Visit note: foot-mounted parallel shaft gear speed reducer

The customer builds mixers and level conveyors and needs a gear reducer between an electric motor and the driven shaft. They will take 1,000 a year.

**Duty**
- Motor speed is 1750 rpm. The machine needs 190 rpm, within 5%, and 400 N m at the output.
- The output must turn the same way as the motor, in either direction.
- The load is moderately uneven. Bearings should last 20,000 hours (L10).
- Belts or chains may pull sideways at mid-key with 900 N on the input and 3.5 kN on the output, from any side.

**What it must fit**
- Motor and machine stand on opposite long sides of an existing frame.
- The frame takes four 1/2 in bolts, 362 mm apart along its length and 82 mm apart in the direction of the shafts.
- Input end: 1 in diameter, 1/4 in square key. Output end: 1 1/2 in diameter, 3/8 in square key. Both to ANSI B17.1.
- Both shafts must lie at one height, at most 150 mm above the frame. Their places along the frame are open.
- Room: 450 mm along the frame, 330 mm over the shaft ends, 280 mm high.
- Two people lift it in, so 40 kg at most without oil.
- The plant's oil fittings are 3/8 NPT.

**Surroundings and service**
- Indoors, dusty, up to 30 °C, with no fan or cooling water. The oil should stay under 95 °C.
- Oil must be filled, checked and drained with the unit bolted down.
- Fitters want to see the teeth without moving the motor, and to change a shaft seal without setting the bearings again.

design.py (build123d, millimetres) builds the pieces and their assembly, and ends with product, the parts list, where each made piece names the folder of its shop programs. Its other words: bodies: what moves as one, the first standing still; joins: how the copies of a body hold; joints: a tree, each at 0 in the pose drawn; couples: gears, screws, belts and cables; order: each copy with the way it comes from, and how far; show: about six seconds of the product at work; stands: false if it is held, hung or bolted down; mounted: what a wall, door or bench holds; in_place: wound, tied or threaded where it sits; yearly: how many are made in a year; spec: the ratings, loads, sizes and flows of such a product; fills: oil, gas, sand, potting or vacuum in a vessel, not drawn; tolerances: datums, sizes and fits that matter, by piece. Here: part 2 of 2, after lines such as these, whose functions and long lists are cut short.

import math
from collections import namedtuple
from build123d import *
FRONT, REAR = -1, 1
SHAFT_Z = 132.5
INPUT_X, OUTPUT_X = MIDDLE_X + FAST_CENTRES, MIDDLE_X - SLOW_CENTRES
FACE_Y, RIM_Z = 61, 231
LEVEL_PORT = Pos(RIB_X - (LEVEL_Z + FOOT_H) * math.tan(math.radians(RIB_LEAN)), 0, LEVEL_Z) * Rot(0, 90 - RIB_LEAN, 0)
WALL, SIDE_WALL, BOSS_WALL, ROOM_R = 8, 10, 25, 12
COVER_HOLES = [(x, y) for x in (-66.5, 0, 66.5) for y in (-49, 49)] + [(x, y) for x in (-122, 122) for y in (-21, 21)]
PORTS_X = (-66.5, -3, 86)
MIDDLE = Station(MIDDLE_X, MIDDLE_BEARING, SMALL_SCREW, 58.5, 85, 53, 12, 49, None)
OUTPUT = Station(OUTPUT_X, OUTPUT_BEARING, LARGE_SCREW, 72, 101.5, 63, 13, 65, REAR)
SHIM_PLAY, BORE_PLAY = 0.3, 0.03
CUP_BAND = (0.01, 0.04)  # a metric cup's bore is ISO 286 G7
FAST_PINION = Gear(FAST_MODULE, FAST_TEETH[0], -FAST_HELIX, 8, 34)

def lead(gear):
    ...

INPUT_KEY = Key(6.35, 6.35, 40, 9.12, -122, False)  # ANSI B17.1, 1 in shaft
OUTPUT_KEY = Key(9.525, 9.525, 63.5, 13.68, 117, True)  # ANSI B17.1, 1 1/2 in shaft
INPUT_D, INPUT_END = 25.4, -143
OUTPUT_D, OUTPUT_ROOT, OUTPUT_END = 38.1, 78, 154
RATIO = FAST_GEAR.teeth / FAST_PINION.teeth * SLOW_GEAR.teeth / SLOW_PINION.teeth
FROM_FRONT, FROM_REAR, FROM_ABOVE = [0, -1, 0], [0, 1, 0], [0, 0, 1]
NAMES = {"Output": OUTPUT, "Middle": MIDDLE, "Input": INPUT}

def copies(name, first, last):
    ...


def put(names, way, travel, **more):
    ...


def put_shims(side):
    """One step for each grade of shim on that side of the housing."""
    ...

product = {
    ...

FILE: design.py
    "order": [
        {"group": "cover", "steps": [{"put": ["Cover-1"]}, put(copies("Weld bung", 1, len(PORTS_X)), [0, 0, -1], 20)]},
        {"put": ["Housing-1"]},
        {"put": ["Output gear-1"], "path": [[50, 0, 0], [0, 0, 200]]},
        {"put": ["First gear-1"], "path": [[0, -3.5, 0], [0, 0, 190]]},
        # Each shaft is turned in its gear until the key enters, then pressed home; a slotted plate backs the gear against the far wall
        {"group": "middle shaft", "steps": [{"put": ["Middle shaft-1"]}, put("First gear key-1", FROM_ABOVE, 30)]},
        put("@middle shaft", FROM_FRONT, 140, aside={"Output gear-1": [-7, 0, 0]}),
        {"group": "output shaft", "steps": [{"put": ["Output shaft-1"]}, put("Output gear key-1", FROM_ABOVE, 30)]},
        put("@output shaft", FROM_REAR, 140),
        put("Input shaft-1", FROM_FRONT, 140, lead=lead(FAST_PINION), at=[INPUT_X, 0, SHAFT_Z]),
        put("Middle spacer-1", FROM_REAR, 40),
        put("Output spacer-1", FROM_FRONT, 40),
        # Each cone is warmed and pressed on before its cup slides in; one step here
        *[put([f"{name} bearing cone-{k}", f"{name} bearing cup-{k}"], way, 120) for name in NAMES for k, way in ((1, FROM_FRONT), (2, FROM_REAR))],
        put("Input pilot ring-1", FROM_FRONT, 100),
        put("Output pilot ring-1", FROM_REAR, 110),
        # The packs are made up dry to the measured end play, then laid in anaerobic flange sealant, which isn't drawn
        *put_shims(FRONT),
        {"group": "input seal", "steps": [{"put": ["Input seal cap-1"]}, put("Input seal-1", FROM_REAR, 20)]},
        put("@input seal", FROM_FRONT, 100),  # each seal passes a taped keyseat
        put(["Middle cap-1", "Output cap-1"], FROM_FRONT, 30),
        put([*copies("Small cap screw", 1, 8), *copies("Large cap screw", 1, 4)], FROM_FRONT, 30),
        *put_shims(REAR),
        {"group": "output seal", "steps": [{"put": ["Output seal cap-1"]}, put("Output seal-1", FROM_FRONT, 20)]},
        put("@output seal", FROM_REAR, 110),
        put(["Middle cap-2", "Input cap-1"], FROM_REAR, 30),
        put([*copies("Small cap screw", 9, 16), *copies("Large cap screw", 5, 8)], FROM_REAR, 30),
        put("Drain plug-1", FROM_FRONT, 20),
        put("Level plug-1", LEVEL_PORT.z_axis.direction, 20),
        put("Gasket-1", FROM_ABOVE, 30),
        put("@cover", FROM_ABOVE, 30),
        put(copies("Cover screw", 1, len(COVER_HOLES)), FROM_ABOVE, 30),
        put(["Breather-1", "Fill plug-1", "Fill plug-2"], FROM_ABOVE, 20),
        put("Label-1", FROM_ABOVE, 20),
        put("Nameplate-1", FROM_FRONT, 20),
        put(copies("Drive pin", 1, 4), FROM_FRONT, 15),
        put(["Input key-1", "Output key-1"], FROM_ABOVE, 20),
        {"put": ["Key tape-1"], "in_place": "wound"},
    ],
    "show": [{"move": {"input": 360 * RATIO}, "seconds": 6, "steady": True}],
    "fills": [{"in": "Housing-1", "of": "mineral oil", "litres": 2}],
    "stands": False,
    "mounted": ["Housing-1"],
    "tolerances": {"Housing": {"features": [{"at": [s.x, side * (FACE_Y - SIDE_WALL), SHAFT_Z], "size": [round(limit - BORE_PLAY, 3) for limit in CUP_BAND]}
                                            for s in (OUTPUT, MIDDLE) for side in (FRONT, REAR)]}},
    "spec": {
        "watts": 9100,
        "grams": 37200,
        "size": [400, OUTPUT_END - INPUT_END, 253],
        "mates": [["Input shaft-1", "keyed shaft 1 in"], ["Output shaft-1", "keyed shaft 1 1/2 in"], ["Housing-1", "holes 362 x 82"]],
        "work": [{"drive": "input", "by": "motor", "out": "output", "travel": 360 / 9.315, "newtons": 440000, "rated": 49600}],  # torques in N mm
        "loads": [
            {"joint": "input", "newton_metres": 49.6},
            {"joint": "output", "newton_metres": 444},
            {"on": "Input shaft-1", "newtons": 1000, "way": [0, 0, -1], "at": [INPUT_X, INPUT_KEY.y, SHAFT_Z]},
            {"on": "Output shaft-1", "newtons": 4000, "way": [0, 0, -1], "at": [OUTPUT_X, OUTPUT_KEY.y, SHAFT_Z]},
        ],
    },
}
